Subject: Hollow indexing table for our rental cells

Hello,

We rent out small assembly and test cells. Each needs a hollow rotary indexing table with a 5:1 gearbox, driven by the servo we fit. We need 1,200 a year. Cells come back hard used and go out again within days, so we want to change a motor with hand tools, without disturbing the gearing, and never regrease.

Ratings are 20 N m at 400 rpm and 40 N m peak at the table. It carries 30 kg, 500 N axially and 20 N m of tilt. Most cells use a 400 W servo (1.27 N m rated, 3.8 peak); some use a stronger one on the same flange. We expect 15,000 hours at the rating, at 0 to 50 °C, in dust and oil mist.

Air lines and cables need a 30 mm passage through the middle, and the turning table must not rub them. Indexing must be within 3 arcmin, approached from one side, with 0.02 mm runout.

The body may be 95 mm wide, 135 mm long and 85 mm high. Parts that turn with the table must stay within 60 mm of its axis. Limit the mass to 1.6 kg, because one person changes units overhead.

These faces are fixed:
- Machine plate: four M6 bolts on a 70 mm square, 5 mm dowels at (−39, 29) and (39, −29) from the table axis. We can cut the plate away underneath.
- Fixture: six M4 screws and two 5 mm dowels on a 62.5 mm circle, located on 70 mm outside or in a 52 mm recess.
- Motor: 60 mm square, pilot 50 × 3 mm, four M4 on a 70 mm circle, plain shaft 14 × 30 mm.
- Home switch, ours: slotted, beam 50 mm from the table axis, on two M2.5 screws 14 mm apart and 61 mm out.

This is a premium component. We pay for accuracy and life, though not for looks.

Regards,
Cell engineering

## Design

**What the table has to carry**

At 20 N m the input needs 4 N m at 2,000 rpm, plus losses; at 40 N m it needs 8. The common servo gives 1.27 × 5, so about 6 N m at the table and 18 to 19 at its peak. The gearbox is therefore sized for the stronger motors and for knocks. For tilt I take 300 N, the weight of 30 kg, at 70 mm off centre: 21 N m.

**Keeping the middle open**

A motor under the centre would close the passage, so the input stands parallel to the table axis and beside it. The motor hangs under the plate, which may be cut away there.

A toothed belt could span the two axes. With half a table (42.5 mm) and half a motor (30 mm) taken from the 135 mm length, 62.5 mm of centre distance is left. A 16-tooth pulley of 3 mm pitch then has about five teeth in mesh. At 20 N m each carries about 100 N, and their stretch eats into the 3 arcmin. One gear pair is stiffer and shorter. Its centres are 46.5 mm apart, and the body measures 85 × 119 × 75 mm.

**One helical pair**

The pair has 19 and 95 teeth of normal module 0.8. A helix of 11.3° brings it to the 46.5 mm centres, with pitch diameters of 15.5 and 77.5 mm. At the rating the tooth force is 20 / 0.03875 = 516 N, with 192 N radially and 103 N axially. On the 9 mm face the flank pressure is 190 × 2.45 × √(516 / (9 × 15.5) × 6/5) ≈ 980 MPa, and about 1,390 MPa at peak; the roots see 516 / (9 × 0.8) × 4 ≈ 287 MPa, doubled at peak. That calls for case-hardened steel, 16MnCr5, which bears about 1,500 and 860.

The gear is a rim shrunk onto the output ring. A tooth is only π × 0.8 / 2 = 1.26 mm thick at the pitch line, so the deep case that a raceway needs would harden it right through. As separate pieces, each gets its own case depth. The shrink is 0.06 mm on 68 mm, which gives about 13 MPa over 7.5 mm of length. At a friction of 0.1 it holds about 70 N m, and 48 at the lightest fit.

The pinion is also separate. Its root diameter is 13.5 mm, smaller than the 15 mm journal below it, so a hob could not run out on a one-piece shaft. A 10 mm shank pressed in 0.025 mm tight holds about 21 N m.

**A bearing inside a 70 mm ring**

The passage, seals, bearing and fixture threads must share the space between 33 and 70 mm. A bought crossed-roller bearing of 40 × 65 × 10 mm would leave 2.5 mm of ring around it, and would have to lie below the fixture threads. I grind the raceways directly into the output ring and the fixed centre sleeve.

Between them run 26 rollers of 5 × 4.8 mm on a 49 mm circle, crossed in turn, so a single row takes axial load both ways, radial load and tilt. Thirteen lean each way. The tilt puts 4 × 21,000 / (13 × 49) ≈ 130 N axially on the worst roller, or 190 N square to its raceway. The pressure is √(190 × 115,000 / (π × 3.7 × 2.5)) ≈ 870 MPa. Four times that load, to allow for axial and peak gear forces, gives about 1,740 MPa, under half the 4,000 that hardened raceways bear at rest.

A split outer race would need its own screws in the 7 mm wall behind the raceway, right under the fixture threads. Both races stay whole. The rollers enter through a 7 mm radial hole, closed by a hardened, pinned plug. Ring and plug are ground together, so that they are flush; the plug then comes out again for filling. Acetal spacers keep crossed neighbours from rubbing.

**Holding the pinion**

The pinion overhangs its bearings. Two 40° angular contact bearings, 7202 B above and 7004 B below, stand back to back, so the upper one's pressure centre lies only 1.5 mm under the middle of the mesh. The upper bearing carries about 580 N. With its 8 kN rating it lasts (8,000 / 580)³ × 10⁶ / (60 × 2,000) ≈ 21,900 h. A shim ground to suit sets about 350 N of preload.

The bearing block slides up to 0.5 mm in the housing. A set screw pushes it towards the gear before its four screws are tightened. The mesh keeps about 0.017 mm of play, or 0.017 / 38.75 rad = 1.5 arcmin at the table, and about 2 at the gear's loosest place.

**Changing a motor from outside**

The motor shaft enters a slit socket, squeezed by a locking ring with one M5 screw of class 12.9. At 9 N m the screw pulls about 9 kN. Even without the ring's leverage, 2 × 9,000 × 0.1 × 0.007 ≈ 13 N m holds against the 8 N m peak. Two threaded plugs on opposite faces of the adapter give access, and one 4 mm key fits plugs and screw. A pin keeps the loosened ring on the socket, with its screw level with the holes.

**Cases, lines and dirt**

Housing, bearing block and adapter are 6061-T6. Block and adapter hold about 85 cm³; steel would add 0.44 kg for these two alone and break the mass limit. At 1,200 a year all three are milled from plate and anodised. Cast blanks would still need every bore and joint face machined.

The customer's lines pass through the 33 mm sleeve, which does not turn. The gearbox has no cables of its own. Lip seals run on the ring's 70 mm rim and the sleeve's 38 mm neck, and O-rings close the sleeve's foot and the joint between housing and block. The grease is meant to stay in for life. A 1 mm stainless flag on the ring reaches 54 mm out, through the switch beam.

**Making and joining the rest**

Ring, sleeve, shaft and locking ring are turned; raceways, seal lands and journals are ground. The gear flanks are ground last by a gear shop. Spacers are moulded, since 31,200 a year are needed. Rollers, bearings, seals and screws are bought.

The warm rim goes onto the ring first. The ring is set over the sleeve, filled, plugged and pinned, and this unit is screwed into the housing from below. The input unit is rolled into mesh and set. Outer seal, locking ring, adapter and flag follow. The block covers one sleeve screw, so it must come off before the main bearing can.

**Check against the brief**

- Ratio 5:1: met, 95/19.
- 20 N m at 400 rpm, 40 N m peak: to be tested. By calculation teeth, press fits and clamp carry it. The common servo uses less than a third of the continuous rating.
- 30 kg, 500 N, 20 N m tilt: to be tested. By calculation the rollers have margin at rest, and the tilt puts 4 × 21,000 / (6 × 40) = 350 N on the worst M3 screw of the sleeve.
- 15,000 h: to be tested. The input bearings are estimated at 19,000 h as a pair; seals and grease are unproven. The main bearing's life over 60 × 400 × 15,000 = 360 million turns must be worked out before release; larger rollers may follow.
- 0 to 50 °C: to be tested. The aluminium block loosens the preload when warm and tightens it when cold. Preload and mesh play must be worked out at both ends.
- Dust, oil mist, no regreasing: to be tested. The outer seal has no dust lip and may need a shield.
- Passage: met, 33 mm against 30, fixed to 3 mm below the fixture, whose own hole must clear the lines.
- 3 arcmin: to be tested. It depends on ground flanks, so on an outside gear shop. Grade 5 allows (0.018 + 0.011) / 38.75 rad = 2.6 arcmin of pitch error; add the rim's runout, and a finer grade may be needed.
- 0.02 mm runout: to be tested.
- Body: met, 85 × 119 × 75 mm against 95 × 135 × 85. Parts turning with the table: met, 54 mm of 60.
- Mass: met, about 1.4 kg of 1.6, estimated from volumes.
- Motor change with hand tools: met; block and mesh stay untouched.
- Plate and motor faces: met. Fixture and switch: holes met. At the flag, only the top 2.3 mm of the 70 mm outside is free for a fixture, and the blade passes 13 mm above the switch's seat; the buyer must confirm both.
- 1,200 a year: to be tested against the shops' capacity; the chosen processes suit that number.
- Cost: not costed.

These points stay open. There is no brake, so the servo must hold the table. Backlash can be reset only with motor and adapter off. The housing wall round the outer seal is 1.5 mm at the flats. The plate's cut-out for the block comes within 2 mm of two of its M6 threads. The flag bends at a knock of about 10 N and is then replaced. The buyer must say whether the servo has a brake, the threads hold and the flag needs a guard.

design.py (build123d, millimetres) builds the pieces and their assembly, and ends with product, the parts list, where each made piece names the folder of its shop programs. Its other words: bodies: what moves as one, the first standing still; joins: how the copies of a body hold; joints: a tree, each at 0 in the pose drawn; couples: gears, screws, belts and cables; order: each copy with the way it comes from, and how far; show: about six seconds of the product at work; stands: false if it is held, hung or bolted down; mounted: what a wall, door or bench holds; part_of: the larger machine; carries: the load of its use; yearly: how many are made in a year; spec: the ratings, loads, sizes and flows of such a product; lead: screwed in along its way; tools: tool points with their payload; tolerances: datums, sizes and fits that matter, by piece. Part 1 of 2:

FILE: design.py
"""Hollow rotary table, frame 85, ratio 5: a crossed roller table driven by one helical gear pair."""

import math

from build123d import *


EDGE = 0.3  # broken outer edges
LEAD_IN = 0.5  # chamfer at seats and spigots
SEAL_LEAD = 0.7  # length of the 30 degree lead-ins that a lip seal passes
SEAL_RAMP = SEAL_LEAD * math.tan(math.radians(30))
ROOT_R = 0.6  # inside corners of hardened pieces
MOUTH = 0.2  # chamfer at the mouth of a hole
DRILL_POINT = 140
PITCH = {2: 0.4, 2.5: 0.45, 3: 0.5, 4: 0.7, 5: 0.8, 8: 1.25}
CLEARANCE = {2: 2.2, 3: 3.4, 4: 4.5, 5: 5.5}
CAP_HEAD = {3: (5.5, 2.5), 4: (7, 3), 5: (8.5, 4)}  # ISO 4762: head diameter, key
PRESS, SEAT_PRESS = 0.01, 0.02  # interference of the ball bearings: on the steel shaft, in the aluminium block
SLIP = 0.02  # play of pilots

CENTRES = 46.5  # from the table's axis to the input's

# Gear pair
MODULE, PRESSURE_ANGLE = 0.8, 20
PINION_TEETH, GEAR_TEETH = 19, 95
RATIO = GEAR_TEETH / PINION_TEETH
HELIX = math.degrees(math.acos(MODULE * (PINION_TEETH + GEAR_TEETH) / (2 * CENTRES)))  # gear right hand, pinion left
GEAR_PITCH_D, PINION_PITCH_D = (2 * CENTRES * z / (PINION_TEETH + GEAR_TEETH) for z in (GEAR_TEETH, PINION_TEETH))
GEAR_W, PINION_W = 9, 9.5
# The teeth are cut for 0.04 modules of backlash. The rim swells on its seat and takes up 0.015 mm of it,
# which leaves 1.5 arcmin at the table, set by the mesh screw at the gear's tightest place, and 2 at its loosest
THINNING = 0.02 * MODULE  # off each tooth
# Both wheels are carburised and quenched in oil; last, a gear shop grinds their flanks to grade 5.
GEAR_SEAT_D, GEAR_SHRINK = 68, 0.06  # the gear is a rim, shrunk on a seat that is ground with the raceway

# Housing: heights from the mounting face
FRAME, FRAME_R, FLANGE_H = 85, 4, 11.5
BLOCK, BLOCK_R, NECK_R = 60, 2.5, 5
CASE_D, CASE_H, SCALLOP_D, SCALLOP_BLEND = 91, 20.5, 12.5, 1
HUMP_R, HUMP_H, HUMP_BLEND = 11.5, 17, 5
PAD, PAD_R, RELIEF = 20, 4, 0.5
BORE = 33
BOLT_D, BOLT_SQUARE = 6.5, 70  # M6 bolts of the machine
DOWEL_D, DOWEL_X, DOWEL_Y = 5, 39, 29  # 5 H7 for ISO 8734 pins
SENSOR_M, SENSOR_SPAN, SENSOR_Y, SENSOR_DEPTHS = 2.5, 14, -61, (4, 4.8)  # depths: thread, drill
MESH_M, MESH_H = 4, 4  # thread in the end face
MESH_SCREW_L, MESH_DEPTHS = 5, (11.2, 12.4)  # a set screw deep in it pushes the pinion into mesh
CAVITY_D, FLOOR_H = 80, 5
COLLAR_D, COLLAR_H, SEAT_H = 52, 9.5, 6  # round the sleeve's foot
PINION_ROOM_D, WASHER_ROOM_D, WASHER_ROOM_H = 19, 22, 6.2
SPIGOT_ROOM_H, MESH_TRAVEL = 5.5, 0.5  # the block slides this far when the maker sets the backlash
BOLTS = [(sx * BOLT_SQUARE / 2, sy * BOLT_SQUARE / 2) for sx, sy in ((1, 1), (-1, 1), (-1, -1), (1, -1))]
DOWELS = [(-DOWEL_X, DOWEL_Y), (DOWEL_X, -DOWEL_Y)]
SENSOR_HOLES = [(side * SENSOR_SPAN / 2, SENSOR_Y) for side in (-1, 1)]
PAD_EDGE = FRAME / 2 - PAD
HUMP_EDGE_END = -47  # the hump's edge is broken as far as this

# Output ring: heights from the gear's underside
RING_D, RING_H, RECESS_D = 70, 27, 52
TABLE_PCD, TABLE_M = 62.5, 4  # fixture face: six M4 and two 5 H7, centred by 70 h7 or 52 H7
TABLE_DEPTHS, TABLE_DOWEL_DEPTH = (8.5, 10), 6.5
TABLE_HOLE_ANGLES = range(30, 360, 60)  # from the filling plug
FLAG_ANGLE = -60
TABLE_DOWEL_ANGLES = (FLAG_ANGLE, FLAG_ANGLE + 180)
SKIRT_D, SKIRT_H = 54, 4.5  # clears the housing's collar
UNDERCUT_W, UNDERCUT = 1, 0.3  # run-out of the grinding wheel

# Crossed roller bearing, greased for life and filled through a pinned plug in the ring's side
RACE_D, RACE_H, RACE_GAP = 49, 15, 0.8  # leaves 1.7 of the hardened plug between the raceway's root and its pin
ROLLERS, ROLLER_D, ROLLER_L, ROLLER_EDGE = 26, 5, 4.8, 0.3  # sorted a few microns over for preload, drawn at size
VEE = ROLLER_D / math.sqrt(2)  # from the roller circle to the apex of a raceway
SPACER_W, SPACER_CORNER, SPACER_L = 4.1, 0.6, 2  # square, so that it can't turn in the race
SPACER_RAMP = 0.15  # its sides fall away toward both ends, so that no edge of it meets a raceway
SPACER_WEB, SPACER_HOLE = 0.82, 1.5  # the train has 1.2 of play with every roller bedded in its cradles
# The plug is lapped to its hole and pinned, and raceway and rim are ground through ring and plug together
FILL_D, FILL_PLAY = 7, 0.005  # passes a roller
PIN_D, FILL_PIN_L, FILL_PIN_DEPTH = 3, 14, 18
PIN_GRIP = [-0.007, 0]  # under the plug the hole is tight on its m6 pin, holds it and shuts in the grease
PIN_GRIP_FROM, PIN_GRIP_TO = RING_H - FILL_PIN_DEPTH, RACE_H - FILL_D / 2
PUNCH_D = 2.8  # the pin's hole goes on through the ring, so that it can be driven out

# Centre sleeve: heights from its foot, which is level with the gear's underside
SLEEVE_H, SLEEVE_NECK_D = 24, 38
FOOT_D, FOOT_H = 48, 4
SLEEVE_SHOULDER_H = 19
SLEEVE_PCD, SLEEVE_M, SLEEVE_SCREW_L, SLEEVE_DEPTHS = 40, 3, 8, (6.5, 7.5)
SLEEVE_SCREW_ANGLES = range(30, 360, 60)
SLEEVE_CBORE_D, SLEEVE_CBORE_H = 6, 3.7
FOOT_ORING, FOOT_GROOVE_D, FOOT_GROOVE_W, FOOT_GROOVE_H = (46, 1), 46.4, 1.4, 1.6

# Lip seals: shaft, bore, width
OUTER_SEAL, INNER_SEAL = (RING_D, 82, 5), (SLEEVE_NECK_D, RECESS_D, 4)
OUTER_POCKETS, INNER_POCKETS = 18, 12
LIP_H, LIP_SQUEEZE = 1, 0.15  # the outer seal has this one lip, midway on the unbroken land below the filling plug
SEAL_PRESS = 0.3  # the rubber skin is this much over its bore (DIN 3760)
RECESS_H = 7.5
SEAL_SEAT_H = CASE_H - OUTER_SEAL[2]

# Bearing block: heights from its lower face
BLOCK_H = 20
SPIGOT_D, SPIGOT_H = 40, 5
PILOT_D, PILOT_H = 46, 3.5
# Two sealed 40 degree angular contact bearings stand back to back on a shoulder: the upper one's
# pressure centre lies 1.5 under the middle of the mesh, the lower one's 38 under it
UPPER_BEARING, LOWER_BEARING = (15, 35, 11), (20, 42, 12)  # 7202 B and 7004 B
SHOULDER_D, SHOULDER_H, SHOULDER_T = 30, 11, 2
UPPER_BEARING_H, LOWER_BEARING_H = SHOULDER_H + SHOULDER_T, SHOULDER_H - LOWER_BEARING[2]
UPPER_SEAT_D, LOWER_SEAT_D = UPPER_BEARING[1] - SEAT_PRESS, LOWER_BEARING[1] - SEAT_PRESS  # the middle of N7; the block is warmed to take them
SHIM_T, SHIM_D, SHIM_BORE = 0.5, 20, 15.2  # between the inner rings; ground to suit, for 350 N of preload with all fits made
BLOCK_ORING, BLOCK_GROOVE_W, BLOCK_GROOVE_H = (43, 1.5), 2, 1.15
BLOCK_GROOVE_D = sum(BLOCK_ORING)
CASE_M, CASE_SCREW_L, CASE_CBORE_D = 4, 20, 7.5
BLOCK_CBORE_H, BLOCK_SCREW_DEPTHS = 7, (8, 9.2)
BLOCK_SCREWS = [(25, 10), (-25, 10), (-25, -25), (25, -25)]

# Motor adapter, for a 60 mm servo: pilot 50, four M4 on PCD 70, shaft 14 x 30
ADAPTER_H = 22
MOTOR_PILOT_D, MOTOR_PILOT_H = 50.03, 4
MOTOR_PCD, MOTOR_M, MOTOR_DEPTHS = 70, 4, (12, 14)
MOTOR_HOLE_ANGLES = range(45, 360, 90)
ADAPTER_CBORE_H, ADAPTER_SCREW_DEPTHS = 10, (9.5, 11)
ADAPTER_SCREWS = [(25, 17.5), (-25, 17.5), (-25, -17.5), (25, -17.5)]
ACCESS_M, ACCESS_X, ACCESS_H, ACCESS_DEPTHS = 8, 14, 12, (11, 19)
ACCESS_PLUG_L, ACCESS_SUNK, ACCESS_MOUTH = 8, 0.6, 0.4

# Input shaft, pinion and locking ring: heights from the shaft's lower end
SHAFT_Z, SHAFT_L = 6, 39.7
SOCKET_D, SOCKET_H = 14.02, 25
COLLET_D, COLLET_H = 18, 12
FLEX_D, FLEX_W = 17.4, 3  # the collet's fingers bend in this neck
SLIT_W, SLIT_H = 1, 14.5
SHAFT_COLLAR_D = 25
SHANK_D, SHANK_L = 10, 13  # the pinion is a piece of its own, so that the hob can run out
SHANK_PRESS = 0.025  # carries the torque at any angle, and swells the upper journal tight in its bearing
WASHER_D, WASHER_BORE, WASHER_T = 20, 10.2, 1.5  # the pinion clamps the upper inner ring through it
DRAW_M, DRAW_SCREW_L, DRAW_DEPTHS = 4, 10, (8, 9.5)  # a screw in the socket's floor holds the pinion down
DRAW_HEAD_D, DRAW_KEY = 2.24 * DRAW_M, 2.5  # ISO 10642
DRAW_SUNK, WEB_T = 0.1, 3
LOCK_D, LOCK_H, LOCK_SLIT, LOCK_SEAT = 40, 12, 1.5, 5
LOCK_M, LOCK_SCREW_L, LOCK_POCKET_W = 5, 16, 9  # class 12.9 at 9 N m: the socket holds over 20 N m
LOCK_FLAT_X = 17.5  # balances slit and pocket
# A pin, driven flush with the flat, reaches 1.5 into a hole of the collet: the slack ring stays on, and turns with the shaft
KEEPER_L, KEEPER_HOLE_D = 10, 3.3
LOWER_SHOULDER_H = ADAPTER_H + LOWER_BEARING_H - SHAFT_Z
UPPER_SHOULDER_H = ADAPTER_H + UPPER_BEARING_H - SHIM_T - SHAFT_Z
LOCK_Z = SHAFT_Z + COLLET_H - LOCK_H
LOCK_SCREW_H = ACCESS_H - LOCK_Z

# Home flag: it only breaks a light beam, and bends under a knock of 10 N
FLAG_T, FLAG_BEND_R, FLAG_W, FLAG_REACH, FLAG_CORNER = 1, 1, 5, 54, 1
FLAG_H, FLAG_SCREW_H = 18.5, 22.6  # blade's underside and screws, on the ring
WING_ANGLE, WING_H, WING_END = 10, 4.2, 2.6
FLAG_M, FLAG_SCREW_L, FLAG_DEPTHS = 2, 5, (4.8, 5.6)
WING_FOLD = RING_D / 2 * math.tan(math.radians(WING_ANGLE / 2))  # from the middle to a fold, and from there to a screw
WING_LOW = FLAG_SCREW_H - FLAG_H - WING_H / 2  # above the blade's underside

Z_MOUNT = ADAPTER_H + BLOCK_H
Z_RING = Z_MOUNT + SEAT_H
Z_RACE = Z_RING + RACE_H
Z_TABLE = Z_RING + RING_H
Z_PINION = ADAPTER_H + UPPER_BEARING_H + UPPER_BEARING[2] + WASHER_T
TABLE_ANGLE = 193


def polar(radius, angle):
    return radius * math.cos(math.radians(angle)), radius * math.sin(math.radians(angle))


def twist(pitch_d, width):
    """Degrees that a tooth winds over that width."""
    return math.degrees(2 * width * math.tan(math.radians(HELIX)) / pitch_d)


TOOTH_STEP = 360 / PINION_TEETH
PINION_ANGLE = (90 + TOOTH_STEP - RATIO * (TABLE_ANGLE - 270) + twist(PINION_PITCH_D, Z_RING - Z_PINION)) % TOOTH_STEP - TOOTH_STEP / 2
# A spacer lies on the line that is square to the axes of both its rollers, so it leans up and down in turn
SPACER_LEAN = math.asin((ROLLER_D + SPACER_WEB) / RACE_D)
HALF_STEP = math.asin(math.tan(SPACER_LEAN))
SPACER_R = RACE_D / 2 * math.cos(HALF_STEP) * math.cos(SPACER_LEAN) ** 2
ROLLER_STEP = 2 * math.degrees(HALF_STEP)


def train_angle(steps):
    """Where a roller (whole steps) or spacer (half steps) lies, from the filling hole."""
    return 180 + (steps - ROLLERS / 2) * ROLLER_STEP if steps else 0


def turned(profile):
    """A solid of revolution about Z from (radius, height) corners; a third number rounds the corner."""
    with BuildPart() as part:
        with BuildSketch(Plane.XZ) as section:
            Polygon(*[corner[:2] for corner in profile], align=None)
            for r, z, radius in (corner for corner in profile if len(corner) == 3):
                fillet(section.vertices().sort_by_distance((r, z, 0))[0], radius)
        revolve(section.sketch, Axis.Z)
    return part.part


def drill_tip(d):
    return d / 2 / math.tan(math.radians(DRILL_POINT / 2))


def tap_drill(m):
    return round(m - PITCH[m] + 0.001, 1) if m > 2.5 else m - PITCH[m]


def tapped(m, depths, mouth=MOUTH):
    """The room of a blind thread below z = 0: countersink, thread, core hole and drill point."""
    (thread, drill), core = depths, tap_drill(m)
    return turned([(0, 0), (m / 2 + mouth, 0), (m / 2, -mouth), (m / 2, -thread), (core / 2, -thread), (core / 2, -drill), (0, -drill - drill_tip(core))])


def drilled(d, depth):
    """The room of a plain hole below z = 0, with its countersink and drill point."""
    return turned([(0, 0), (d / 2 + MOUTH, 0), (d / 2, -MOUTH), (d / 2, -depth), (0, -depth - drill_tip(d))])


def counterbored(m, cbore_d, cbore_h, depth):
    """The room of a sunk cap screw below z = 0."""
    return turned([(0, 0), (cbore_d / 2, 0), (cbore_d / 2, -cbore_h), (CLEARANCE[m] / 2, -cbore_h), (CLEARANCE[m] / 2, -depth), (0, -depth)])


def from_below(points, z=0):
    return [Pos(x, y, z) * Rot(180, 0, 0) for x, y in points]


def radial(angle, radius, z):
    """A place on a cylinder, its z axis pointing outward."""
    return Rot(0, 0, angle) * Pos(radius, 0, z) * Rot(0, 90, 0)


def toothed(teeth, pitch_d, width, hand):
    """A helical involute wheel on z = 0, with a tooth on +X at its underside."""
    r = pitch_d / 2
    transverse = math.atan(math.tan(math.radians(PRESSURE_ANGLE)) / math.cos(math.radians(HELIX)))
    base, tip, root = r * math.cos(transverse), r + MODULE, r - 1.25 * MODULE
    form = max(base, r - MODULE)

    def half_tooth(radius):
        angle = math.acos(min(base / radius, 1))
        return math.degrees(math.pi / (2 * teeth) - THINNING / pitch_d + math.tan(transverse) - transverse - math.tan(angle) + angle)

    radii = [form + (tip - form) * (k / 4) ** 1.3 for k in range(5)]
    with BuildSketch() as outline:
        with BuildLine():
            for k in range(teeth):
                at, step = 360 * k / teeth, 360 / teeth
                rising = [polar(radius, at - half_tooth(radius)) for radius in radii]
                falling = [polar(radius, at + half_tooth(radius)) for radius in reversed(radii)]
                Spline(*rising)
                ThreePointArc(rising[-1], polar(tip, at), falling[0])
                Spline(*falling)
                ThreePointArc(falling[-1], polar(root, at + step / 2), polar(form, at + step - half_tooth(form)))
        make_face()
    return Solid.extrude_linear_with_rotation(outline.face(), (0, 0, 0), (0, 0, width), hand * twist(pitch_d, width))


def raceway(side):
    """Corners of a 90 degree raceway with its root groove, from below. side: 1 in the ring, -1 in the sleeve."""
    land = RACE_GAP / 2
    flank = [(land, land - VEE), (VEE - UNDERCUT_W / 2, -UNDERCUT_W / 2), (VEE, -UNDERCUT_W / 2)]
    return [(RACE_D / 2 + side * dr, RACE_H + dz) for dr, dz in flank + [(dr, -dz) for dr, dz in reversed(flank)]]


def flange_outline():
    with BuildSketch() as outline:
        RectangleRounded(FRAME, FRAME, FRAME_R)
        with Locations((0, -CENTRES)):
            RectangleRounded(BLOCK, BLOCK, BLOCK_R)
        fillet([v for v in outline.vertices() if math.dist((abs(v.X), v.Y), (BLOCK / 2, -FRAME / 2)) < 0.01], NECK_R)
    return outline.sketch


def case_outline():
    with BuildSketch() as outline:
        Circle(CASE_D / 2)
        Rectangle(FRAME, FRAME, mode=Mode.INTERSECT)
        with Locations(*BOLTS):
            Circle(SCALLOP_D / 2, mode=Mode.SUBTRACT)
        fillet([v for v in outline.vertices() if min(math.dist((v.X, v.Y), bolt) for bolt in BOLTS) < SCALLOP_D / 2 + 0.01], SCALLOP_BLEND)
    return outline.sketch


def hump_outline():
    """The round case with the hump blended in, before flats and scallops."""
    case, far, near = CASE_D / 2, CASE_D / 2 + HUMP_BLEND, HUMP_R + HUMP_BLEND
    y = (near**2 - far**2 - CENTRES**2) / (2 * CENTRES)
    x = math.sqrt(far**2 - y**2)  # centre of a blend
    on_case = [(side * x * case / far, y * case / far) for side in (-1, 1)]
    on_hump = [(side * x * HUMP_R / near, (y + CENTRES) * HUMP_R / near - CENTRES) for side in (-1, 1)]
    with BuildSketch() as outline:
        with BuildLine():
            ThreePointArc(on_case[1], (0, case), on_case[0])
            RadiusArc(on_case[0], on_hump[0], HUMP_BLEND)
            ThreePointArc(on_hump[0], (0, -CENTRES - HUMP_R), on_hump[1])
            RadiusArc(on_hump[1], on_case[1], HUMP_BLEND)
        make_face()
    return outline.sketch


def block_outline():
    with BuildSketch() as outline:
        RectangleRounded(BLOCK, BLOCK, BLOCK_R)
    return outline.sketch


def slab(outline, height, lower_edge=True):
    """An outline raised from z = 0, with its edges broken."""
    with BuildPart() as part:
        extrude(outline, height)
        levels = part.edges().group_by(Axis.Z)
        chamfer(levels[-1] + levels[0] if lower_edge else levels[-1], EDGE)
    return part.part


def make_housing():
    """Origin on the table's axis, in the mounting face."""
    flange, case, hump = slab(flange_outline(), FLANGE_H), slab(case_outline(), CASE_H - FLOOR_H, False), hump_outline()
    hump_top = slab(hump, HUMP_H - FLOOR_H, False)
    with BuildPart() as part:
        add(flange)
        with Locations((0, 0, FLOOR_H)):
            add(case)
        # The flange's edge stays sharp where it runs into the case
        with BuildSketch(Plane.XY.offset(FLOOR_H)):
            Rectangle(FRAME, 2 * PAD_EDGE)
            Rectangle(2 * PAD_EDGE, FRAME)
        extrude(amount=FLANGE_H - FLOOR_H)
        # Hump over the pinion
        with Locations((0, 0, FLOOR_H)):
            add(split(hump_top, Plane.XZ.offset(-HUMP_EDGE_END), mode=Mode.PRIVATE))
        with BuildSketch(Plane.XY.offset(FLOOR_H)):
            add(hump)
            with Locations((0, HUMP_EDGE_END)):
                Rectangle(2 * PAD_EDGE, HUMP_R, align=(Align.CENTER, Align.MIN), mode=Mode.INTERSECT)
        extrude(amount=HUMP_H - FLOOR_H)
        # Relief between the mounting pads
        with BuildSketch():
            with Locations((0, -PAD_EDGE)):
                Rectangle(FRAME, FRAME - PAD, align=(Align.CENTER, Align.MIN))
            with Locations(*[(side * FRAME / 2, FRAME / 2) for side in (-1, 1)]):
                RectangleRounded(2 * PAD, 2 * PAD, PAD_R, mode=Mode.SUBTRACT)
        extrude(amount=RELIEF, mode=Mode.SUBTRACT)
        # Through bore, sleeve seat, gear cavity and seal seat
        seal = OUTER_SEAL[1] / 2
        add(turned([
            (0, RELIEF), (BORE / 2 + EDGE, RELIEF), (BORE / 2, RELIEF + EDGE), (BORE / 2, SEAT_H), (FOOT_D / 2, SEAT_H),
            (FOOT_D / 2, COLLAR_H - LEAD_IN), (FOOT_D / 2 + LEAD_IN, COLLAR_H), (COLLAR_D / 2, COLLAR_H), (COLLAR_D / 2, FLOOR_H),
            (CAVITY_D / 2, FLOOR_H), (CAVITY_D / 2, SEAL_SEAT_H), (seal, SEAL_SEAT_H), (seal, CASE_H - SEAL_LEAD), (seal + SEAL_RAMP, CASE_H), (0, CASE_H),
        ]), mode=Mode.SUBTRACT)
        # Guide slot for the block's spigot, and the rooms of washer and pinion
        with BuildSketch():
            with Locations((0, -CENTRES)):
                SlotCenterToCenter(MESH_TRAVEL, SPIGOT_D, rotation=90)
        extrude(amount=SPIGOT_ROOM_H, mode=Mode.SUBTRACT)
        with BuildSketch():
            with Locations((0, -CENTRES)):
                SlotCenterToCenter(MESH_TRAVEL, SPIGOT_D + 2 * LEAD_IN, rotation=90)
        extrude(amount=LEAD_IN, taper=45, mode=Mode.SUBTRACT)
        for d, height in ((WASHER_ROOM_D, WASHER_ROOM_H), (PINION_ROOM_D, SEAL_SEAT_H)):
            with BuildSketch():
                with Locations((0, -CENTRES)):
                    Circle(d / 2)
            extrude(amount=height, mode=Mode.SUBTRACT)
        # Pockets for the heads of the sleeve's screws, open to the bore
        with BuildSketch():
            with PolarLocations((SLEEVE_PCD - SLEEVE_CBORE_D) / 2, len(SLEEVE_SCREW_ANGLES), SLEEVE_SCREW_ANGLES[0]):
                SlotCenterToCenter(SLEEVE_CBORE_D, SLEEVE_CBORE_D)
        extrude(amount=SLEEVE_CBORE_H, mode=Mode.SUBTRACT)
        # Holes
        for places, hole in (
            ([(x, y, FLANGE_H) for x, y in BOLTS], drilled(BOLT_D, FLANGE_H)),
            ([(x, y, FLANGE_H) for x, y in SENSOR_HOLES], tapped(SENSOR_M, SENSOR_DEPTHS)),
            (from_below(DOWELS), drilled(DOWEL_D, FLANGE_H)),
            (from_below([(x, y - CENTRES) for x, y in BLOCK_SCREWS]), tapped(CASE_M, BLOCK_SCREW_DEPTHS)),
            (from_below([polar(SLEEVE_PCD / 2, a) for a in SLEEVE_SCREW_ANGLES]), drilled(CLEARANCE[SLEEVE_M], SEAT_H)),
            ([radial(-90, CENTRES + BLOCK / 2, MESH_H)], tapped(MESH_M, MESH_DEPTHS)),
        ):
            with Locations(*places):
                add(hole, mode=Mode.SUBTRACT)
    return part.part


def make_bearing_block():
    """Origin on the input axis, in the lower face."""
    top, spigot, pilot = BLOCK_H + SPIGOT_H, SPIGOT_D / 2 - SLIP, (PILOT_D - SLIP) / 2
    lower, upper, shoulder = LOWER_SEAT_D / 2, UPPER_SEAT_D / 2, SHOULDER_D / 2
    with BuildPart() as part:
        add(slab(block_outline(), BLOCK_H))
        # Pilot for the adapter, spigot for the housing
        add(turned([
            (0, -PILOT_H), (pilot - LEAD_IN, -PILOT_H), (pilot, LEAD_IN - PILOT_H), (pilot, BLOCK_H / 2),
            (spigot, BLOCK_H / 2), (spigot, top - LEAD_IN), (spigot - LEAD_IN, top), (0, top),
        ]))
        # Both bearing seats and the shoulder between them
        add(turned([
            (0, -PILOT_H), (lower + LEAD_IN, -PILOT_H), (lower, LEAD_IN - PILOT_H), (lower, SHOULDER_H), (shoulder, SHOULDER_H),
            (shoulder, UPPER_BEARING_H), (upper, UPPER_BEARING_H), (upper, top - LEAD_IN), (upper + LEAD_IN, top), (0, top),
        ]), mode=Mode.SUBTRACT)
        # O-ring groove
        with BuildSketch(Plane.XY.offset(BLOCK_H)):
            Circle((BLOCK_GROOVE_D + BLOCK_GROOVE_W) / 2)
            Circle((BLOCK_GROOVE_D - BLOCK_GROOVE_W) / 2, mode=Mode.SUBTRACT)
        extrude(amount=-BLOCK_GROOVE_H, mode=Mode.SUBTRACT)
        for places, hole in (
            (from_below(BLOCK_SCREWS), counterbored(CASE_M, CASE_CBORE_D, BLOCK_CBORE_H, BLOCK_H)),
            (from_below(ADAPTER_SCREWS), tapped(CASE_M, ADAPTER_SCREW_DEPTHS)),
        ):
            with Locations(*places):
                add(hole, mode=Mode.SUBTRACT)
    return part.part


def access_places(sunk=0):
    """The two key holes of the adapter, half a turn apart."""
    return [Rot(0, 0, turn) * Pos(-ACCESS_X, 0, 0) * radial(-90, BLOCK / 2 - sunk, ACCESS_H) for turn in (0, 180)]


def make_motor_adapter():
    """Origin on the input axis, in the motor face."""
    motor, pilot = MOTOR_PILOT_D / 2, PILOT_D / 2
    with BuildPart() as part:
        add(slab(block_outline(), ADAPTER_H))
        # Motor pilot, and the room of the locking ring, which also centres the block
        add(turned([
            (0, 0), (motor + LEAD_IN, 0), (motor, LEAD_IN), (motor, MOTOR_PILOT_H), (pilot, MOTOR_PILOT_H),
            (pilot, ADAPTER_H - LEAD_IN), (pilot + LEAD_IN, ADAPTER_H), (0, ADAPTER_H),
        ]), mode=Mode.SUBTRACT)
        for places, hole in (
            (from_below([polar(MOTOR_PCD / 2, a) for a in MOTOR_HOLE_ANGLES]), tapped(MOTOR_M, MOTOR_DEPTHS)),
            (from_below(ADAPTER_SCREWS), counterbored(CASE_M, CASE_CBORE_D, ADAPTER_CBORE_H, ADAPTER_H)),
            (access_places(), tapped(ACCESS_M, ACCESS_DEPTHS, ACCESS_MOUTH)),
        ):
            with Locations(*places):
                add(hole, mode=Mode.SUBTRACT)
    return part.part


def flag_screw_places(radius):
    return [radial(FLAG_ANGLE + side * WING_ANGLE, radius, FLAG_SCREW_H) for side in (-1, 1)]


def make_output_ring():
    """Table and outer race in one. Origin on its axis, in its underside; the filling hole lies on +X."""
    rim, seat, land, recess = RING_D / 2, GEAR_SEAT_D / 2, (RACE_D + RACE_GAP) / 2, RECESS_D / 2
    with BuildPart() as part:
        # Seat of the gear rim, and the rim that the outer seal runs on
        add(turned([
            (0, 0), (seat - LEAD_IN, 0), (seat, LEAD_IN), (seat, GEAR_W - UNDERCUT_W), (seat - UNDERCUT, GEAR_W - UNDERCUT_W),
            (seat - UNDERCUT, GEAR_W), (rim, GEAR_W), (rim, RING_H - LEAD_IN), (rim - LEAD_IN, RING_H), (0, RING_H),
        ]))
        # Skirt, raceway and the recess that holds the inner seal
        add(turned([
            (0, 0), (SKIRT_D / 2 + LEAD_IN, 0), (SKIRT_D / 2, LEAD_IN), (SKIRT_D / 2, SKIRT_H, ROOT_R), (land, SKIRT_H), *raceway(1),
            (land, RING_H - RECESS_H), (recess, RING_H - RECESS_H), (recess, RING_H - LEAD_IN), (recess + LEAD_IN, RING_H), (0, RING_H),
        ]), mode=Mode.SUBTRACT)
        # Filling hole for the rollers
        with BuildSketch(Plane.YZ):
            with Locations((0, RACE_H)):
                Circle(FILL_D / 2)
        extrude(amount=rim, mode=Mode.SUBTRACT)
        on_face = lambda angles: [(*polar(TABLE_PCD / 2, a), RING_H) for a in angles]
        for places, hole in (
            (on_face(TABLE_HOLE_ANGLES), tapped(TABLE_M, TABLE_DEPTHS)),
            (on_face(TABLE_DOWEL_ANGLES), drilled(DOWEL_D, TABLE_DOWEL_DEPTH)),
            (on_face([0]), drilled(PIN_D, FILL_PIN_DEPTH)),
            (on_face([0]), drilled(PUNCH_D, RING_H)),
            (flag_screw_places(rim), tapped(FLAG_M, FLAG_DEPTHS)),
        ):
            with Locations(*places):
                add(hole, mode=Mode.SUBTRACT)
    return part.part


def make_gear_rim():
    """Origin on the table's axis, in its underside."""
    bore = (GEAR_SEAT_D - GEAR_SHRINK) / 2
    with BuildPart() as part:
        add(toothed(GEAR_TEETH, GEAR_PITCH_D, GEAR_W, 1))
        add(turned([(0, 0), (bore + EDGE, 0), (bore, EDGE), (bore, GEAR_W - EDGE), (bore + EDGE, GEAR_W), (0, GEAR_W)]), mode=Mode.SUBTRACT)
    return part.part


def make_filling_plug():
    """Closes the filling hole, flush with raceway and rim. It shares the ring's origin."""
    land = (RACE_D + RACE_GAP) / 2
    with BuildPart() as part:
        with BuildSketch(Plane.YZ.offset(land)):
            with Locations((0, RACE_H)):
                Circle((FILL_D - FILL_PLAY) / 2)
        extrude(amount=RING_D / 2 - land)
        add(turned([(RING_D / 2, 0), (land, 0), *raceway(1), (land, RING_H), (RING_D / 2, RING_H)]), mode=Mode.INTERSECT)
        with Locations((TABLE_PCD / 2, 0, RACE_H + FILL_D / 2)):
            Hole(PIN_D / 2, FILL_D)
    return part.part


def make_centre_sleeve():
    """Fixed inner race and cable passage. Origin on its axis, in the foot."""
    bore, foot, land, neck = BORE / 2, (FOOT_D - SLIP) / 2, (RACE_D - RACE_GAP) / 2, SLEEVE_NECK_D / 2
    groove = [FOOT_GROOVE_H + side * FOOT_GROOVE_W / 2 for side in (-1, 1)]
    with BuildPart() as part:
        add(turned([
            (bore, EDGE), (bore + EDGE, 0), (foot - EDGE, 0), (foot, EDGE),
            (foot, groove[0]), (FOOT_GROOVE_D / 2, groove[0]), (FOOT_GROOVE_D / 2, groove[1]), (foot, groove[1]),
            (foot, FOOT_H), (land, FOOT_H), *raceway(-1), (land, SLEEVE_SHOULDER_H), (neck, SLEEVE_SHOULDER_H, ROOT_R),
            (neck, SLEEVE_H - SEAL_LEAD), (neck - SEAL_RAMP, SLEEVE_H), (bore + EDGE, SLEEVE_H), (bore, SLEEVE_H - EDGE),
        ]))
        hole = tapped(SLEEVE_M, SLEEVE_DEPTHS)
        with Locations(*from_below([polar(SLEEVE_PCD / 2, a) for a in SLEEVE_SCREW_ANGLES])):
            add(hole, mode=Mode.SUBTRACT)
    return part.part


def make_roller_spacer():
    """A square, barrelled pad along Z with a grease hole and two crossed cradles."""
    cradle = ROLLER_D / 2
    with BuildPart() as part:
        for z, inset in ((-SPACER_L / 2, SPACER_RAMP), (0, 0), (SPACER_L / 2, SPACER_RAMP)):
            with BuildSketch(Plane.XY.offset(z)):
                RectangleRounded(SPACER_W - 2 * inset, SPACER_W - 2 * inset, SPACER_CORNER - inset)
        loft(ruled=True)
        for plane, side in ((Plane.XZ, 1), (Plane.YZ, -1)):
            with BuildSketch(plane):
                with Locations((0, side * (cradle + SPACER_WEB / 2))):
                    Circle(cradle)
            extrude(amount=SPACER_W, both=True, mode=Mode.SUBTRACT)
        Cylinder(SPACER_HOLE / 2, SPACER_L, mode=Mode.SUBTRACT)
    return part.part


def make_pinion():
    """Origin under the teeth; the shank is pressed into the input shaft."""
    shank, thread = (SHANK_D + SHANK_PRESS) / 2, tapped(DRAW_M, DRAW_DEPTHS)
    with BuildPart() as part:
        add(toothed(PINION_TEETH, PINION_PITCH_D, PINION_W, -1))
        add(turned([
            (0, -SHANK_L), (shank - LEAD_IN, -SHANK_L), (shank, LEAD_IN - SHANK_L), (shank, -UNDERCUT_W),
            (shank - UNDERCUT, -UNDERCUT_W), (shank - UNDERCUT, 0), (0, 0),
        ]))
        with Locations(*from_below([(0, 0)], -SHANK_L)):
            add(thread, mode=Mode.SUBTRACT)
    return part.part


def make_input_shaft():
    """Slit socket for a 14 mm motor shaft below, seat of the pinion above. Origin in its lower end."""
    socket, collet, flex, collar, shank = SOCKET_D / 2, (COLLET_D - SLIP) / 2, FLEX_D / 2, SHAFT_COLLAR_D / 2, SHANK_D / 2
    lower, upper = (LOWER_BEARING[0] + PRESS) / 2, UPPER_BEARING[0] / 2
    screw, sink = CLEARANCE[DRAW_M] / 2, DRAW_HEAD_D / 2 + DRAW_SUNK
    with BuildPart() as part:
        # Collet, collar and both journals
        add(turned([
            (0, 0), (collet - LEAD_IN, 0), (collet, LEAD_IN), (collet, COLLET_H - FLEX_W), (flex, COLLET_H - FLEX_W), (flex, COLLET_H),
            (collar, COLLET_H), (collar, LOWER_SHOULDER_H), (lower - UNDERCUT, LOWER_SHOULDER_H), (lower - UNDERCUT, LOWER_SHOULDER_H + UNDERCUT_W),
            (lower, LOWER_SHOULDER_H + UNDERCUT_W), (lower, UPPER_SHOULDER_H - EDGE), (lower - EDGE, UPPER_SHOULDER_H),
            (upper - UNDERCUT, UPPER_SHOULDER_H), (upper - UNDERCUT, UPPER_SHOULDER_H + UNDERCUT_W), (upper, UPPER_SHOULDER_H + UNDERCUT_W),
            (upper, SHAFT_L - LEAD_IN), (upper - LEAD_IN, SHAFT_L), (0, SHAFT_L),
        ]))
        # Socket, countersink in its floor, and the pinion's seat
        add(turned([
            (0, 0), (socket + LEAD_IN, 0), (socket, LEAD_IN), (socket, SOCKET_H), (sink, SOCKET_H), (screw, SOCKET_H + sink - screw),
            (screw, SOCKET_H + WEB_T), (shank, SOCKET_H + WEB_T), (shank, SHAFT_L - LEAD_IN), (shank + LEAD_IN, SHAFT_L), (0, SHAFT_L),
        ]), mode=Mode.SUBTRACT)
        # Hole for the keeper pin, on a slit
        with BuildSketch(Plane.YZ):
            with Locations((0, ACCESS_H - SHAFT_Z)):
                Circle(KEEPER_HOLE_D / 2)
        extrude(amount=COLLET_D, mode=Mode.SUBTRACT)
        with BuildSketch():
            Rectangle(2 * SHAFT_COLLAR_D, SLIT_W)
            Rectangle(SLIT_W, 2 * SHAFT_COLLAR_D)
        extrude(amount=SLIT_H, mode=Mode.SUBTRACT)
    return part.part


def make_locking_ring():
    """Squeezes the socket onto the motor shaft. Origin in its lower face; the slit lies on -X."""
    with BuildPart() as part:
        with BuildSketch():
            Circle(LOCK_D / 2)
            Circle(COLLET_D / 2, mode=Mode.SUBTRACT)
        extrude(amount=LOCK_H)
        chamfer(part.edges().filter_by(GeomType.CIRCLE), EDGE)
        # Slit and balancing flat
        with BuildSketch():
            Rectangle(LOCK_D / 2, LOCK_SLIT, align=(Align.MAX, Align.CENTER))
            with Locations((LOCK_FLAT_X, 0)):
                Rectangle(LOCK_D, LOCK_D, align=(Align.MIN, Align.CENTER))
        extrude(amount=LOCK_H, mode=Mode.SUBTRACT)
        # Pocket for the screw's head, open to the rim; the cheeks beside it carry the screw's pull
        with BuildSketch(Plane.XZ.offset(LOCK_SEAT)):
            with Locations((-LOCK_D / 2, LOCK_SCREW_H)):
                SlotCenterToCenter(LOCK_D - 2 * ACCESS_X, LOCK_POCKET_W)
        extrude(amount=LOCK_D / 2, mode=Mode.SUBTRACT)
        # Clearance hole and thread
        for d, reach in ((CLEARANCE[LOCK_M], 1), (LOCK_M, -1)):
            with BuildSketch(Plane.XZ):
                with Locations((-ACCESS_X, LOCK_SCREW_H)):
                    Circle(d / 2)
            extrude(amount=reach * LOCK_D / 2, mode=Mode.SUBTRACT)
        # Hole for the keeper pin, opposite the slit
        with Locations(radial(0, LOCK_FLAT_X, LOCK_SCREW_H)):
            CounterSinkHole(PIN_D / 2, PIN_D / 2 + MOUTH, LOCK_FLAT_X, 90)
    return part.part


def flat_ring(d, bore, thickness):
    with BuildPart() as part:
        with BuildSketch():
            Circle(d / 2)
            Circle(bore / 2, mode=Mode.SUBTRACT)
        extrude(amount=thickness)
    return part.part


def make_shim():
    return flat_ring(SHIM_D, SHIM_BORE, SHIM_T)


def make_thrust_washer():
    return flat_ring(WASHER_D, WASHER_BORE, WASHER_T)


def make_home_flag():
    """A blade along X on a foot whose two wings lie against the ring. Origin on the ring's rim, in the blade's underside."""
    outer = FLAG_BEND_R + FLAG_T
    wing_x, wing_y = polar(WING_FOLD + WING_END, 90 + WING_ANGLE)
    with BuildPart() as part:
        # Foot
        with BuildSketch(Plane.XY.offset(WING_LOW)):
            with BuildLine():
                face = FilletPolyline((wing_x, -WING_FOLD - wing_y), (0, -WING_FOLD), (0, WING_FOLD), (wing_x, WING_FOLD + wing_y), radius=FLAG_BEND_R)
                offset(face, FLAG_T, side=Side.RIGHT)
            make_face()
        extrude(amount=WING_H)
        for side in (-1, 1):
            with Locations(Pos(-RING_D / 2, 0, 0) * radial(side * WING_ANGLE, RING_D / 2 + FLAG_T, FLAG_SCREW_H - FLAG_H)):
                Hole(CLEARANCE[FLAG_M] / 2, FLAG_T)
        # Bend
        with BuildSketch(Plane.XZ):
            with Locations((outer, outer)):
                Circle(outer)
                Circle(FLAG_BEND_R, mode=Mode.SUBTRACT)
            Rectangle(outer, outer, align=(Align.MIN, Align.MIN), mode=Mode.INTERSECT)
        extrude(amount=FLAG_W / 2, both=True)
        # Blade
        with BuildSketch() as blade:
            with Locations((outer, 0)):
                Rectangle(FLAG_REACH - RING_D / 2 - outer, FLAG_W, align=(Align.MIN, Align.CENTER))
            fillet(blade.vertices().group_by(Axis.X)[-1], FLAG_CORNER)
        extrude(amount=FLAG_T)
    return part.part


# Bought pieces


def lip_seal(shaft_d, bore_d, width, pockets, dust_lip):
    """Shaft seal on z = 0, its back upward."""
    r, out, top = shaft_d / 2, bore_d / 2, width
    skin, band_in, band_out = out + SEAL_PRESS / 2, r + 0.45 * (out - r), out - 1.3
    back = [(r + 0.4, top - 0.6), (r, top - 0.9), (r + 0.7, top - 1.9)] if dust_lip else [(r + 0.7, top - 1.2)]
    with BuildPart() as part:
        add(turned([
            (skin, 0.5), (skin, top - 0.7), (out - 0.5, top), (band_out, top), (band_out, top - 0.3), (band_in, top - 0.3), (band_in, top),
            (band_in - 0.6, top), (r + 1.2, top - 1.2), *back, (r + 0.6, LIP_H + 0.9),
            (r - LIP_SQUEEZE, LIP_H), (r + 0.6, 0.2), (r + 1.7, 0.2), (r + 1.7, top - 2), (band_in, top - 1.5), (out - 1.2, top - 1.5),
            (out - 1.2, 0), (out - 0.3, 0),
        ]))
        with BuildSketch(Plane.XY.offset(top)):
            with PolarLocations((band_in + band_out) / 2, pockets):
                Rectangle(band_out - band_in - 0.2, 2)
        extrude(amount=-0.9, mode=Mode.SUBTRACT)
    return part.part


def make_outer_seal():
    return lip_seal(*OUTER_SEAL, OUTER_POCKETS, dust_lip=False)


def make_inner_seal():
    return lip_seal(*INNER_SEAL, INNER_POCKETS, dust_lip=True)


def pin(d, length, edge, start=0):
    with BuildPart() as part:
        with BuildSketch(Plane.XY.offset(start)):
            Circle(d / 2)
        extrude(amount=length)
        chamfer(part.edges().filter_by(GeomType.CIRCLE), edge)
    return part.part


def make_roller():
    return pin(ROLLER_D, ROLLER_L, ROLLER_EDGE, -ROLLER_L / 2)


def make_plug_pin():
    return pin(PIN_D, FILL_PIN_L, EDGE)


def make_keeper_pin():
    """ISO 8752 as it sits in its hole, 0.4 under its free diameter; the slit lies on +X."""
    with BuildPart() as part:
        add(pin(PIN_D, KEEPER_L, EDGE))
        with BuildSketch():
            Circle(0.3 * PIN_D)
            Rectangle(PIN_D, 0.1 * PIN_D, align=(Align.MIN, Align.CENTER))
        extrude(amount=KEEPER_L, mode=Mode.SUBTRACT)
    return part.part


def cap_screw(m, length):
    head, key = CAP_HEAD[m]
    with BuildPart() as part:
        add(turned([(0, -length), (0.38 * m, -length), (m / 2, 0.12 * m - length), (m / 2, 0), (head / 2, 0), (head / 2, 0.9 * m), (head / 2 - 0.1 * m, m), (0, m)]))
        with BuildSketch(Plane.XY.offset(m)):
            RegularPolygon(key / 2, 6, major_radius=False)
        extrude(amount=-0.55 * m, mode=Mode.SUBTRACT)
    return part.part


def set_screw(m, length):
    with BuildPart() as part:
        add(turned([
            (0, -length), (m / 2 - LEAD_IN, -length), (m / 2, LEAD_IN - length), (m / 2, -0.1 * m), (0.4 * m, 0),
            (0.33 * m, 0), (0.25 * m, -0.05 * m), (0, -0.05 * m),
        ]))
        with BuildSketch():
            RegularPolygon(m / 4, 6, major_radius=False)
        extrude(amount=-0.4 * length, mode=Mode.SUBTRACT)
    return part.part


def make_sleeve_screw():
    return cap_screw(SLEEVE_M, SLEEVE_SCREW_L)


def make_case_screw():
    return cap_screw(CASE_M, CASE_SCREW_L)


def make_locking_screw():
    return cap_screw(LOCK_M, LOCK_SCREW_L)


def make_flag_screw():
    """ISO 7045: a domed pan head with a cross recess."""
    m, length = FLAG_M, FLAG_SCREW_L
    with BuildPart() as part:
        add(turned([(0, -length), (0.38 * m, -length), (m / 2, 0.12 * m - length), (m / 2, 0), (m, 0), (m, 0.65 * m, 0.3 * m), (0.5 * m, 0.8 * m), (0, 0.8 * m)]))
        for plane in (Plane.XZ, Plane.YZ):
            with BuildSketch(plane):
                Polygon((-0.5 * m, 0.8 * m), (-0.15 * m, 0.25 * m), (0.15 * m, 0.25 * m), (0.5 * m, 0.8 * m), align=None)
            extrude(amount=0.1 * m, both=True, mode=Mode.SUBTRACT)
    return part.part


def make_draw_screw():
    m, length, head = DRAW_M, DRAW_SCREW_L, DRAW_HEAD_D / 2
    with BuildPart() as part:
        add(turned([(0, -length), (0.4 * m, -length), (m / 2, 0.1 * m - length), (m / 2, m / 2 - head), (head, 0), (0, 0)]))
        with BuildSketch():
            RegularPolygon(DRAW_KEY / 2, 6, major_radius=False)
        extrude(amount=-0.45 * m, mode=Mode.SUBTRACT)
    return part.part


def make_access_plug():
    return set_screw(ACCESS_M, ACCESS_PLUG_L)


def make_mesh_screw():
    return set_screw(MESH_M, MESH_SCREW_L)


def bearing_ring(size, inner):
    bore, outside, width = size
    split = bore + 0.32 * (outside - bore)
    return flat_ring(split, bore, width) if inner else flat_ring(outside, split + 0.4, width)


def make_upper_inner_ring():
    return bearing_ring(UPPER_BEARING, True)


def make_upper_outer_ring():
    return bearing_ring(UPPER_BEARING, False)


def make_lower_inner_ring():
    return bearing_ring(LOWER_BEARING, True)


def make_lower_outer_ring():
    return bearing_ring(LOWER_BEARING, False)


def o_ring(bore, cord):
    with BuildPart() as part:
        Torus((bore + cord) / 2, cord / 2)
    return part.part


def make_sleeve_o_ring():
    return o_ring(*FOOT_ORING)


def make_block_o_ring():
    return o_ring(*BLOCK_ORING)

if __name__ == "__main__":
    on_table = Pos(0, 0, Z_RING) * Rot(0, 0, TABLE_ANGLE)
    on_input = Pos(0, -CENTRES, 0)
    on_block = on_input * Pos(0, 0, ADAPTER_H)
    in_race = lambda k, radius: on_table * Rot(0, 0, train_angle(k)) * Pos(radius, 0, RACE_H)
    leans = [(k, 1 if k % 2 else -1) for k in range(ROLLERS)]
    roller, spacer = make_roller(), make_roller_spacer()
    sleeve_screw, case_screw, flag_screw, access_plug = make_sleeve_screw(), make_case_screw(), make_flag_screw(), make_access_plug()
    assembly = Compound(children=[
        Pos(0, 0, Z_MOUNT) * make_housing(),  # Housing-1
        on_block * make_bearing_block(),  # Bearing block-1
        on_input * make_motor_adapter(),  # Motor adapter-1
        Pos(0, 0, Z_RING) * make_centre_sleeve(),  # Centre sleeve-1
        Pos(0, 0, Z_RING + FOOT_GROOVE_H) * make_sleeve_o_ring(),  # Sleeve O-ring-1
        *[place * sleeve_screw for place in from_below([polar(SLEEVE_PCD / 2, a) for a in SLEEVE_SCREW_ANGLES], Z_MOUNT + SLEEVE_CBORE_H)],  # Sleeve screw
        Pos(0, 0, Z_MOUNT + SEAL_SEAT_H) * make_outer_seal(),  # Outer seal-1
        on_table * make_output_ring(),  # Output ring-1
        on_table * make_gear_rim(),  # Gear rim-1
        on_table * make_filling_plug(),  # Filling plug-1
        on_table * Pos(TABLE_PCD / 2, 0, RING_H - FILL_PIN_DEPTH) * make_plug_pin(),  # Plug pin-1
        on_table * Pos(0, 0, RING_H - RECESS_H) * make_inner_seal(),  # Inner seal-1
        on_table * Rot(0, 0, FLAG_ANGLE) * Pos(RING_D / 2, 0, FLAG_H) * make_home_flag(),  # Home flag-1
        *[on_table * place * flag_screw for place in flag_screw_places(RING_D / 2 + FLAG_T)],  # Flag screw
        *[in_race(k, RACE_D / 2) * Rot(0, side * 45, 0) * roller for k, side in leans],  # Roller
        *[in_race(k + 0.5, SPACER_R) * Rot(side * math.degrees(SPACER_LEAN), -side * 45, 0) * Rot(-90, 0, 0) * spacer for k, side in leans],  # Roller spacer
        on_input * Pos(0, 0, SHAFT_Z) * make_input_shaft(),  # Input shaft-1
        on_input * Pos(0, 0, Z_PINION) * Rot(0, 0, PINION_ANGLE) * make_pinion(),  # Pinion-1
        on_input * Pos(0, 0, Z_PINION - WASHER_T) * make_thrust_washer(),  # Thrust washer-1
        on_input * Pos(0, 0, SHAFT_Z + SOCKET_H + DRAW_SUNK) * Rot(180, 0, 0) * make_draw_screw(),  # Draw screw-1
        on_input * Pos(0, 0, LOCK_Z) * make_locking_ring(),  # Locking ring-1
        on_input * Pos(-ACCESS_X, 0, 0) * radial(-90, LOCK_SEAT, ACCESS_H) * make_locking_screw(),  # Locking screw-1
        on_input * radial(0, LOCK_FLAT_X - KEEPER_L, ACCESS_H) * make_keeper_pin(),  # Keeper pin-1
        on_block * Pos(0, 0, UPPER_BEARING_H) * make_upper_inner_ring(),  # Upper inner ring-1
        on_block * Pos(0, 0, UPPER_BEARING_H) * make_upper_outer_ring(),  # Upper outer ring-1
        on_block * Pos(0, 0, LOWER_BEARING_H) * make_lower_inner_ring(),  # Lower inner ring-1
        on_block * Pos(0, 0, LOWER_BEARING_H) * make_lower_outer_ring(),  # Lower outer ring-1
        on_block * Pos(0, 0, UPPER_BEARING_H - SHIM_T) * make_shim(),  # Shim-1
        on_block * Pos(0, 0, BLOCK_H - BLOCK_GROOVE_H / 2) * make_block_o_ring(),  # Block O-ring-1
        *[on_block * place * case_screw for place in from_below(BLOCK_SCREWS, BLOCK_CBORE_H)],  # Case screw
        *[on_input * place * case_screw for place in from_below(ADAPTER_SCREWS, ADAPTER_CBORE_H)],  # Case screw
        on_input * radial(-90, SPIGOT_D / 2 - SLIP + MESH_SCREW_L, Z_MOUNT + MESH_H) * make_mesh_screw(),  # Mesh screw-1
        *[on_input * place * access_plug for place in access_places(ACCESS_SUNK)],  # Access plug
    ])


def copies(name, first, last):
    return [f"{name}-{k}" for k in range(first, last + 1)]


def outward(angle):
    return [*polar(1, TABLE_ANGLE + angle), 0]


def through_filling_hole(steps):
    """A roller or spacer goes in at the filling hole and is pushed round the race; the last spacer is pushed the other way."""
    step = {"put": [f"Roller{' spacer' if steps % 1 else ''}-{int(steps % ROLLERS) + 1}"], "from": outward(0), "travel": 20}
    return {**step, "turn": {"at": [0, 0, Z_RACE], "axis": UP, "angle": -math.copysign(train_angle(abs(steps)), steps)}} if steps else step


UP, DOWN = [0, 0, 1], [0, 0, -1]
BLACK = "black anodised"
UPPER_TYPE = "angular contact ball bearing 7202 B 2RS, {} x {} x {}".format(*UPPER_BEARING)
LOWER_TYPE = "angular contact ball bearing 7004 B 2RS, {} x {} x {}".format(*LOWER_BEARING)
FILLING = [through_filling_hole(k / 2) for k in [*range(2 * ROLLERS - 2, 0, -1), -1, 0]]

# Sold without motor, sensor or cables: the machine's servo drives and holds the input.
# 4 N m at 2000 rpm on the input give the rated 20 N m at 400 rpm on the table, less the losses.
# At that rating the 7202 B (C 8 kN) carries 580 N and lasts 21,000 h; with the 7004 B (700 N of thrust) 19,000 h.
# The pinion then tilts 3 microns across its face; flanks bear 970 MPa and roots 290.
product = {
    "name": "Hollow rotary table",
    "yearly": 1200,
    "pieces": {
        "Housing": {"folder": "housing", "material": "aluminium 6061-T6", "finish": BLACK},
        "Bearing block": {"folder": "bearing_block", "material": "aluminium 6061-T6", "finish": BLACK},
        "Motor adapter": {"folder": "motor_adapter", "material": "aluminium 6061-T6", "finish": BLACK},
        "Output ring": {"folder": "output_ring", "material": "case-hardening steel 16MnCr5", "finish": "ground steel"},
        "Gear rim": {"folder": "gear_rim", "material": "case-hardening steel 16MnCr5", "finish": "steel"},
        "Filling plug": {"folder": "filling_plug", "material": "bearing steel 100Cr6", "finish": "ground steel"},
        "Centre sleeve": {"folder": "centre_sleeve", "material": "bearing steel 100Cr6", "finish": "ground steel"},
        "Roller spacer": {"folder": "roller_spacer", "material": "acetal (POM)", "finish": "white plastic"},
        "Pinion": {"folder": "pinion", "material": "case-hardening steel 16MnCr5", "finish": "steel"},
        "Input shaft": {"folder": "input_shaft", "material": "alloy steel 42CrMo4", "finish": "steel"},
        "Locking ring": {"folder": "locking_ring", "material": "alloy steel 42CrMo4", "finish": "blackened steel"},
        "Shim": {"folder": "shim", "material": "spring steel", "finish": "steel"},
        "Thrust washer": {"folder": "thrust_washer", "material": "spring steel", "finish": "steel"},
        "Home flag": {"folder": "home_flag", "material": "stainless steel 304", "finish": "stainless steel"},
        "Roller": {"bought": f"cylindrical bearing roller {ROLLER_D} x {ROLLER_L}, hardened and ground", "material": "bearing steel 100Cr6", "finish": "steel", "grams": 0.73},
        "Outer seal": {"bought": "radial shaft seal SC {} x {} x {} NBR".format(*OUTER_SEAL), "material": "rubber NBR", "finish": "black rubber", "grams": 12},
        "Inner seal": {"bought": "radial shaft seal TC {} x {} x {} NBR".format(*INNER_SEAL), "material": "rubber NBR", "finish": "black rubber", "grams": 7},
        "Sleeve O-ring": {"bought": "ORING {}x{}".format(*FOOT_ORING), "material": "rubber NBR"},
        "Block O-ring": {"bought": "ORING {}x{}".format(*BLOCK_ORING), "material": "rubber NBR"},
        "Upper inner ring": {"bought": UPPER_TYPE, "material": "bearing steel 100Cr6", "finish": "steel", "grams": 17},
        "Upper outer ring": {"bought": UPPER_TYPE, "material": "bearing steel 100Cr6", "finish": "steel", "grams": 28},
        "Lower inner ring": {"bought": LOWER_TYPE, "material": "bearing steel 100Cr6", "finish": "steel", "grams": 25},
        "Lower outer ring": {"bought": LOWER_TYPE, "material": "bearing steel 100Cr6", "finish": "steel", "grams": 40},
        "Plug pin": {"bought": f"ISO2338 {PIN_D}x{FILL_PIN_L}"},
        "Keeper pin": {"bought": f"slotted spring pin ISO 8752 {PIN_D} x {KEEPER_L}", "material": "spring steel", "finish": "blackened steel", "grams": 0.3},
        "Draw screw": {"bought": f"ISO10642 M{DRAW_M}x{DRAW_SCREW_L}", "finish": "blackened steel"},
        "Sleeve screw": {"bought": f"ISO4762 M{SLEEVE_M}x{SLEEVE_SCREW_L}", "finish": "blackened steel"},
        "Case screw": {"bought": f"ISO4762 M{CASE_M}x{CASE_SCREW_L}", "finish": "blackened steel"},
        "Locking screw": {"bought": f"ISO4762 M{LOCK_M}x{LOCK_SCREW_L}", "finish": "blackened steel"},
        "Flag screw": {"bought": f"ISO7045 M{FLAG_M}x{FLAG_SCREW_L}", "finish": "stainless steel"},
        "Mesh screw": {"bought": f"ISO4026 M{MESH_M}x{MESH_SCREW_L}", "finish": "blackened steel"},
        "Access plug": {"bought": f"ISO4026 M{ACCESS_M}x{ACCESS_PLUG_L}", "finish": "blackened steel"},
    },
    "bodies": {
        "frame": ["Housing-1"],
        "table": ["Output ring-1", "Gear rim-1", "Filling plug-1", "Plug pin-1", "Inner seal-1", "Home flag-1", *copies("Flag screw", 1, 2)],
        "input": ["Input shaft-1", "Pinion-1", "Thrust washer-1", "Shim-1", "Draw screw-1", "Locking ring-1", "Locking screw-1", "Keeper pin-1",
                  "Upper inner ring-1", "Lower inner ring-1"],
    },
    # Threadlocker holds the screws and seals the mesh screw and the filling plug with its pin; the locking screw and
    # the access plugs, which the user turns, have a nylon patch. Neither is listed as a join
    "joins": [
        ["Outer seal-1", "Housing-1", "press"],
        ["Inner seal-1", "Output ring-1", "press"],
        ["Gear rim-1", "Output ring-1", "press"],
        ["Plug pin-1", "Output ring-1", "press"],
        ["Pinion-1", "Input shaft-1", "press"],
        ["Keeper pin-1", "Locking ring-1", "press"],
        ["Upper inner ring-1", "Input shaft-1", "press"],
        ["Lower inner ring-1", "Input shaft-1", "press"],
        ["Upper outer ring-1", "Bearing block-1", "press"],
        ["Lower outer ring-1", "Bearing block-1", "press"],
        ["Locking ring-1", "Input shaft-1", "clamp"],
    ],
